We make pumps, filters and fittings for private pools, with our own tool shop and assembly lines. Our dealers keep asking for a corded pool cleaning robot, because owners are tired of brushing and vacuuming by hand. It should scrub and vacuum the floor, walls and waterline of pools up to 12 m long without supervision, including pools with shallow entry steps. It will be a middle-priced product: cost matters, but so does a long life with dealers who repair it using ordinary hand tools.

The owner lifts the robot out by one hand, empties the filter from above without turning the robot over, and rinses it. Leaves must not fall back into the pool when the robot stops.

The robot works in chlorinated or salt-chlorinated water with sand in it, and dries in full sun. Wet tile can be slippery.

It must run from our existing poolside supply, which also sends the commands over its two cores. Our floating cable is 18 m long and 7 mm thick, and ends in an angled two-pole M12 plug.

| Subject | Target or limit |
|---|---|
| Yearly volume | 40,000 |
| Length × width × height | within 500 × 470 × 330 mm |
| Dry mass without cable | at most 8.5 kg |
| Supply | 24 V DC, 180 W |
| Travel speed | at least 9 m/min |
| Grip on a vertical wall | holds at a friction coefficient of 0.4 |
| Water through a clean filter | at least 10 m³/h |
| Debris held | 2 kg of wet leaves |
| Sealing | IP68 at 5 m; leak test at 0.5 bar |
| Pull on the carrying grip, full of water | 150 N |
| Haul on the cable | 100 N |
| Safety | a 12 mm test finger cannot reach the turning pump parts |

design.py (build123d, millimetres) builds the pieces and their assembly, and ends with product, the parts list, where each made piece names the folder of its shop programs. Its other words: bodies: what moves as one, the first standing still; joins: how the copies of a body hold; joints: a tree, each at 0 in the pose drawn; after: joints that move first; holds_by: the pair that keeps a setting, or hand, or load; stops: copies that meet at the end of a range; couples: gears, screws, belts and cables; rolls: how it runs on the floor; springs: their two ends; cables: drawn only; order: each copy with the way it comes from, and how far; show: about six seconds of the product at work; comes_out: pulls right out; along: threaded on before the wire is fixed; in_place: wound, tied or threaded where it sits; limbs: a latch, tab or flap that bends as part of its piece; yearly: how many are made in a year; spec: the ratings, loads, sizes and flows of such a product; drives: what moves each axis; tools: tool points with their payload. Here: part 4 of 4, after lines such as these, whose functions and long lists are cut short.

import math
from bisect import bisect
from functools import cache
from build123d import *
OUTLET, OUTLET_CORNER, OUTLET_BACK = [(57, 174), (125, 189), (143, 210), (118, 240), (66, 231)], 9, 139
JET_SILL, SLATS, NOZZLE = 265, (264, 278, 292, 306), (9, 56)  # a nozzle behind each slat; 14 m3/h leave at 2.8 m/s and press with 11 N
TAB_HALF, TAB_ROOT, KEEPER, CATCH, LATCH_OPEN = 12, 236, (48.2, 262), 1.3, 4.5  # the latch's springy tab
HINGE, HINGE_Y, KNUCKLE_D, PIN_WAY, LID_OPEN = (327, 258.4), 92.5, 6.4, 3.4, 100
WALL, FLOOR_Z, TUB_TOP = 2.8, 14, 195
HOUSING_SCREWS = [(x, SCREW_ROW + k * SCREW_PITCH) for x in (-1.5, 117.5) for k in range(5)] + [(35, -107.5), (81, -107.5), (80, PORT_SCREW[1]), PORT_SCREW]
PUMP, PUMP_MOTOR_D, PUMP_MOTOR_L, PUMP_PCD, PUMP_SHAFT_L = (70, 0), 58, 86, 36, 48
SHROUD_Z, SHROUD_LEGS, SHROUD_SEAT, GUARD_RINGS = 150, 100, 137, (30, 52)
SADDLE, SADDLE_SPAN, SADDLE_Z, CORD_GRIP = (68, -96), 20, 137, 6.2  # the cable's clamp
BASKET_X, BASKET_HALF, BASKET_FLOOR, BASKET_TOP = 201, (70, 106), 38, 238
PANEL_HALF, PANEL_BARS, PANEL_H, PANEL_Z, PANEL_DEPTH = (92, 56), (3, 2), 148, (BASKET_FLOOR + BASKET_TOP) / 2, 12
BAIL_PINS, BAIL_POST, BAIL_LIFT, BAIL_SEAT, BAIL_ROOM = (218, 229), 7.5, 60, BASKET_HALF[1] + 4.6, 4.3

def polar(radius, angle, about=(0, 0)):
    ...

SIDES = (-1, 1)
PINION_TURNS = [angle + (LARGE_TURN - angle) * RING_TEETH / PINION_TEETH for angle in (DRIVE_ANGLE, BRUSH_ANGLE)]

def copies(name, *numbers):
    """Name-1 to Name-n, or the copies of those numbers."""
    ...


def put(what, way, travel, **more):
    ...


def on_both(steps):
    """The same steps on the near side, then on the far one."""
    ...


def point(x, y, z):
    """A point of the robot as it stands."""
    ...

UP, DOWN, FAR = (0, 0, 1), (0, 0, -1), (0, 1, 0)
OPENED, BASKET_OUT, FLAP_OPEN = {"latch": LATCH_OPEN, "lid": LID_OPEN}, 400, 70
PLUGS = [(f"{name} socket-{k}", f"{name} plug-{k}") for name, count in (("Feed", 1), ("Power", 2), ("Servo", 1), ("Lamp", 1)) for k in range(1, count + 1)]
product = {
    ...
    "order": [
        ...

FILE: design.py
        {"group": "motor unit", "steps": [
            {"put": ["Motor housing-1"]}, put("@board", UP, 65), put(copies("Board screw", 4), UP, 70), put([plug for _, plug in PLUGS], UP, 60), put("Desiccant-1", UP, 70), put("@drive", FAR, 115), put(copies("Cap screw", 3), FAR, 45),
            put("Housing seal-1", UP, 10), put("@pump", UP, 95), put(copies("Housing screw", len(HOUSING_SCREWS)), UP, 30),
            put("Impeller shroud-1", UP, 45), put(copies("Shroud screw", 4), UP, 80), put("Impeller-1", UP, 45), put("Shaft screw-2", UP, 35),
        ]},
        {"put": ["@motor unit"], "path": [[0, -13, 0], [3, 0, 0.5], [0, -13.6, 0], [1.5, 0, 0], [0, 0, 200]]},
        put(copies("Unit screw", 4), DOWN, 45),
        put("Float-1", UP, 90), put("Supply plug-1", UP, 60), put("Cable clamp-1", UP, 60), put(copies("Clamp screw", 2), UP, 70),
        {"group": "handle", "steps": [{"put": ["Handle-1"]}, put("Handle liner-1", DOWN, 80)]},
        {"group": "shell", "steps": [
            {"put": ["Front shell-1"]}, put("Nose lens-1", (-1, 0, 0), 25), put("@handle", UP, 60), put(copies("Handle screw", 2), DOWN, 180),
            put("Rear shell-1", (1, 0, -0.2), 150), put(copies("Tower screw", 2), DOWN, 160),
        ]},
        put("@shell", UP, 190),
        put(copies("Shell screw", 4), DOWN, 170), put(copies("Nose screw", 2), DOWN, 135),
        *on_both(lambda k, out: [put(f"Bypass flap-{k}", out, 70), put(f"Bypass cover-{k}", out, 70), put(copies("Bypass screw", 2 * k - 1, 2 * k), out, 70)]),
        put("Near outlet-1", (0, -1, 0), 70), put("Far outlet-1", FAR, 70),
        {"put": ["@manifold"], "path": [[0, 0, 1], [56, 0, 0], [0, 0, 110]]},  # by the basket's bay: the same way out bares the impeller
        put(copies("Manifold screw", 9, 10), UP, 110), {"put": ["Servo lead plug-1"], "path": [[0, 0, 20], [14, 0, 0], [0, 0, 50], [0, 9, 0], [0, 0, 95]]},
        {"group": "rear roller", "steps": [
            {"put": ["Brush tube-1"]},
            *on_both(lambda k, out: [put(f"Rear brush skin-{k}", out, 150), put(f"Climbing ring-{k}", out, 65), put(f"Rear brush cuff-{k}", out, 40), put(f"Roller end-{k}", out, 35)]),
        ]},
        {"group": "front roller", "steps": [{"put": ["Brush tube-2"]}, *on_both(lambda k, out: [put(f"Front brush skin-{k}", out, 150), put(f"Roller end-{k + 2}", out, 35)])]},
        put("@rear roller", (1, 0, 0), 90), put("@front roller", DOWN, 75),
        *on_both(lambda k, out: [
            put(f"Bearing sleeve-{k}", out, 60), put(f"Small wheel-{k}", out, 80), put(f"Roller screw-{2 * k - 1}", out, 95),
            put(f"Brush holder-{k}", out, 60), put(copies("Holder screw", 2 * k - 1, 2 * k), out, 60), put(("Brush stub-1", "Brush gear-1")[k - 1], out, 80), put(f"Roller screw-{2 * k}", out, 95),
        ]),
        put("Cross pin-1", (*polar(1, PINION_TURNS[0])[:1], 0, polar(1, PINION_TURNS[0])[1]), 14), put("Drive pinion-1", FAR, 60), put("Shaft screw-1", FAR, 50),
        *on_both(lambda k, out: [
            put(f"Wheel bushing-{k}", out, 60), put(f"Large wheel-{k}", out, 60), put(f"Wheel disc-{k}", out, 35), put(f"Wheel screw-{k}", out, 50),
            {"put": [f"Track-{k}"], "in_place": "wound"}, put(f"Side cover-{k}", out, 70),  # the track is looped over the small wheel, and stretched as the large one goes on
        ]),
        put("Deck cover-1", (0.62, 0, 0.78), 130), put(copies("Deck screw", 2), UP, 60), put("Grommet-1", UP, 55),
        *[{"group": f"{size} panel {k}", "steps": [{"put": [f"{size} panel-{k}"]}, put(f"{size} pleats-{k}", (-side, 0, 0) if size == "Long" else (0, -side, 0), 15)]} for size in ("Long", "Short") for k, side in enumerate(SIDES, 1)],
        {"group": "door", "steps": [{"put": ["Basket door-1"]}, put("Inlet flap-1", UP, 10)]},
        {"group": "net", "steps": [{"put": ["Net frame-1"]}, put("Net-1", DOWN, 10)]},
        {"group": "basket", "steps": [
            {"put": ["Basket frame-1"]},
            *on_both(lambda k, out: [{"put": [f"@Long panel {k}"], "path": [[-7 * out[1], 0, 0], [0, 0, 185]]}, {"put": [f"@Short panel {k}"], "path": [[0, -7 * out[1], 0], [0, 0, 185]]}]),
            put("@door", DOWN, 35), put("@net", UP, 205), put("Basket handle-1", UP, 90),
            *on_both(lambda k, out: [put(f"Door bush-{k}", out, 10), put(f"Door screw-{k}", out, 15), put(f"Handle guide-{k}", out, 10), put(f"Guide screw-{k}", out, 15)]),
        ]},
        put("@basket", UP, 270),
        {"group": "lid", "steps": [
            {"put": ["Lid-1"]}, put("Jet louvre-1", DOWN, 80), put("Latch-1", DOWN, 85), put(copies("Latch screw", 2), DOWN, 70), put("Lid duct-1", DOWN, 85), put(copies("Duct screw", 4), DOWN, 70),
        ]},
        put("@lid", UP, 90),
        *on_both(lambda k, out: [put(f"Hinge pin-{k}", out, 140)]),
    ],
    "show": [
        {"move": {"drive": 900, "impeller": 2160}, "seconds": 2, "steady": True},
        {"move": {"diverter": 90, "impeller": 3240}, "seconds": 0.7},
        {"move": {"drive": 0, "diverter": -90, "impeller": 5040}, "seconds": 1.6, "steady": True},
        {"move": {"diverter": 0, "latch": LATCH_OPEN}, "seconds": 0.4},
        {"move": {"lid": LID_OPEN}, "seconds": 1},
        {"move": {"basket handle": BAIL_LIFT}, "seconds": 0.4},
        {"move": {"basket": 150}, "seconds": 1},
    ],
    "spec": {
        "size": [450, 420, 292], "grams": 7500, "volts": 24, "watts": 180, "ip": 68,
        "loads": [
            {"on": "Handle-1", "newtons": 150, "way": [0, 0, 1], "at": point(-5, 0, 285)},  # lifted out full of water
            {"on": "Cable clamp-1", "newtons": 100, "way": [0, 0, 1], "at": point(SADDLE[0] - 2, SADDLE[1], SADDLE_Z + CORD_GRIP / 2)},  # hauled by its cable
            {"joint": "lid", "newtons": 30}, {"in": "Motor housing-1", "bar": 0.5},
        ],
        "flows": [
            {"of": "water", "bar": 0.02, "in": point(BASKET_X, 0, FLOOR_Z + 3), "out": point(BASKET_X, 0, PANEL_Z), "open": {"inlet flap": FLAP_OPEN}, "bore": 25},
            {"of": "water", "bar": 0.05, "in": point(PUMP[0] - 20, -6, SHROUD_Z + 2), "out": point(SLATS[1] + 7, 0, JET_SILL), "open": {"diverter": 0}, "bore": NOZZLE[0] - 1},  # between the finger guards
            *[{"of": "water", "bar": 0.05, "in": point(PUMP[0] - 20, -6, SHROUD_Z + 2), "out": point(98, side * (OUTLET_BACK - 4), 210), "open": {"diverter": 90 * side}, "bore": NOZZLE[0] - 1} for side in SIDES],
        ],
    },
}
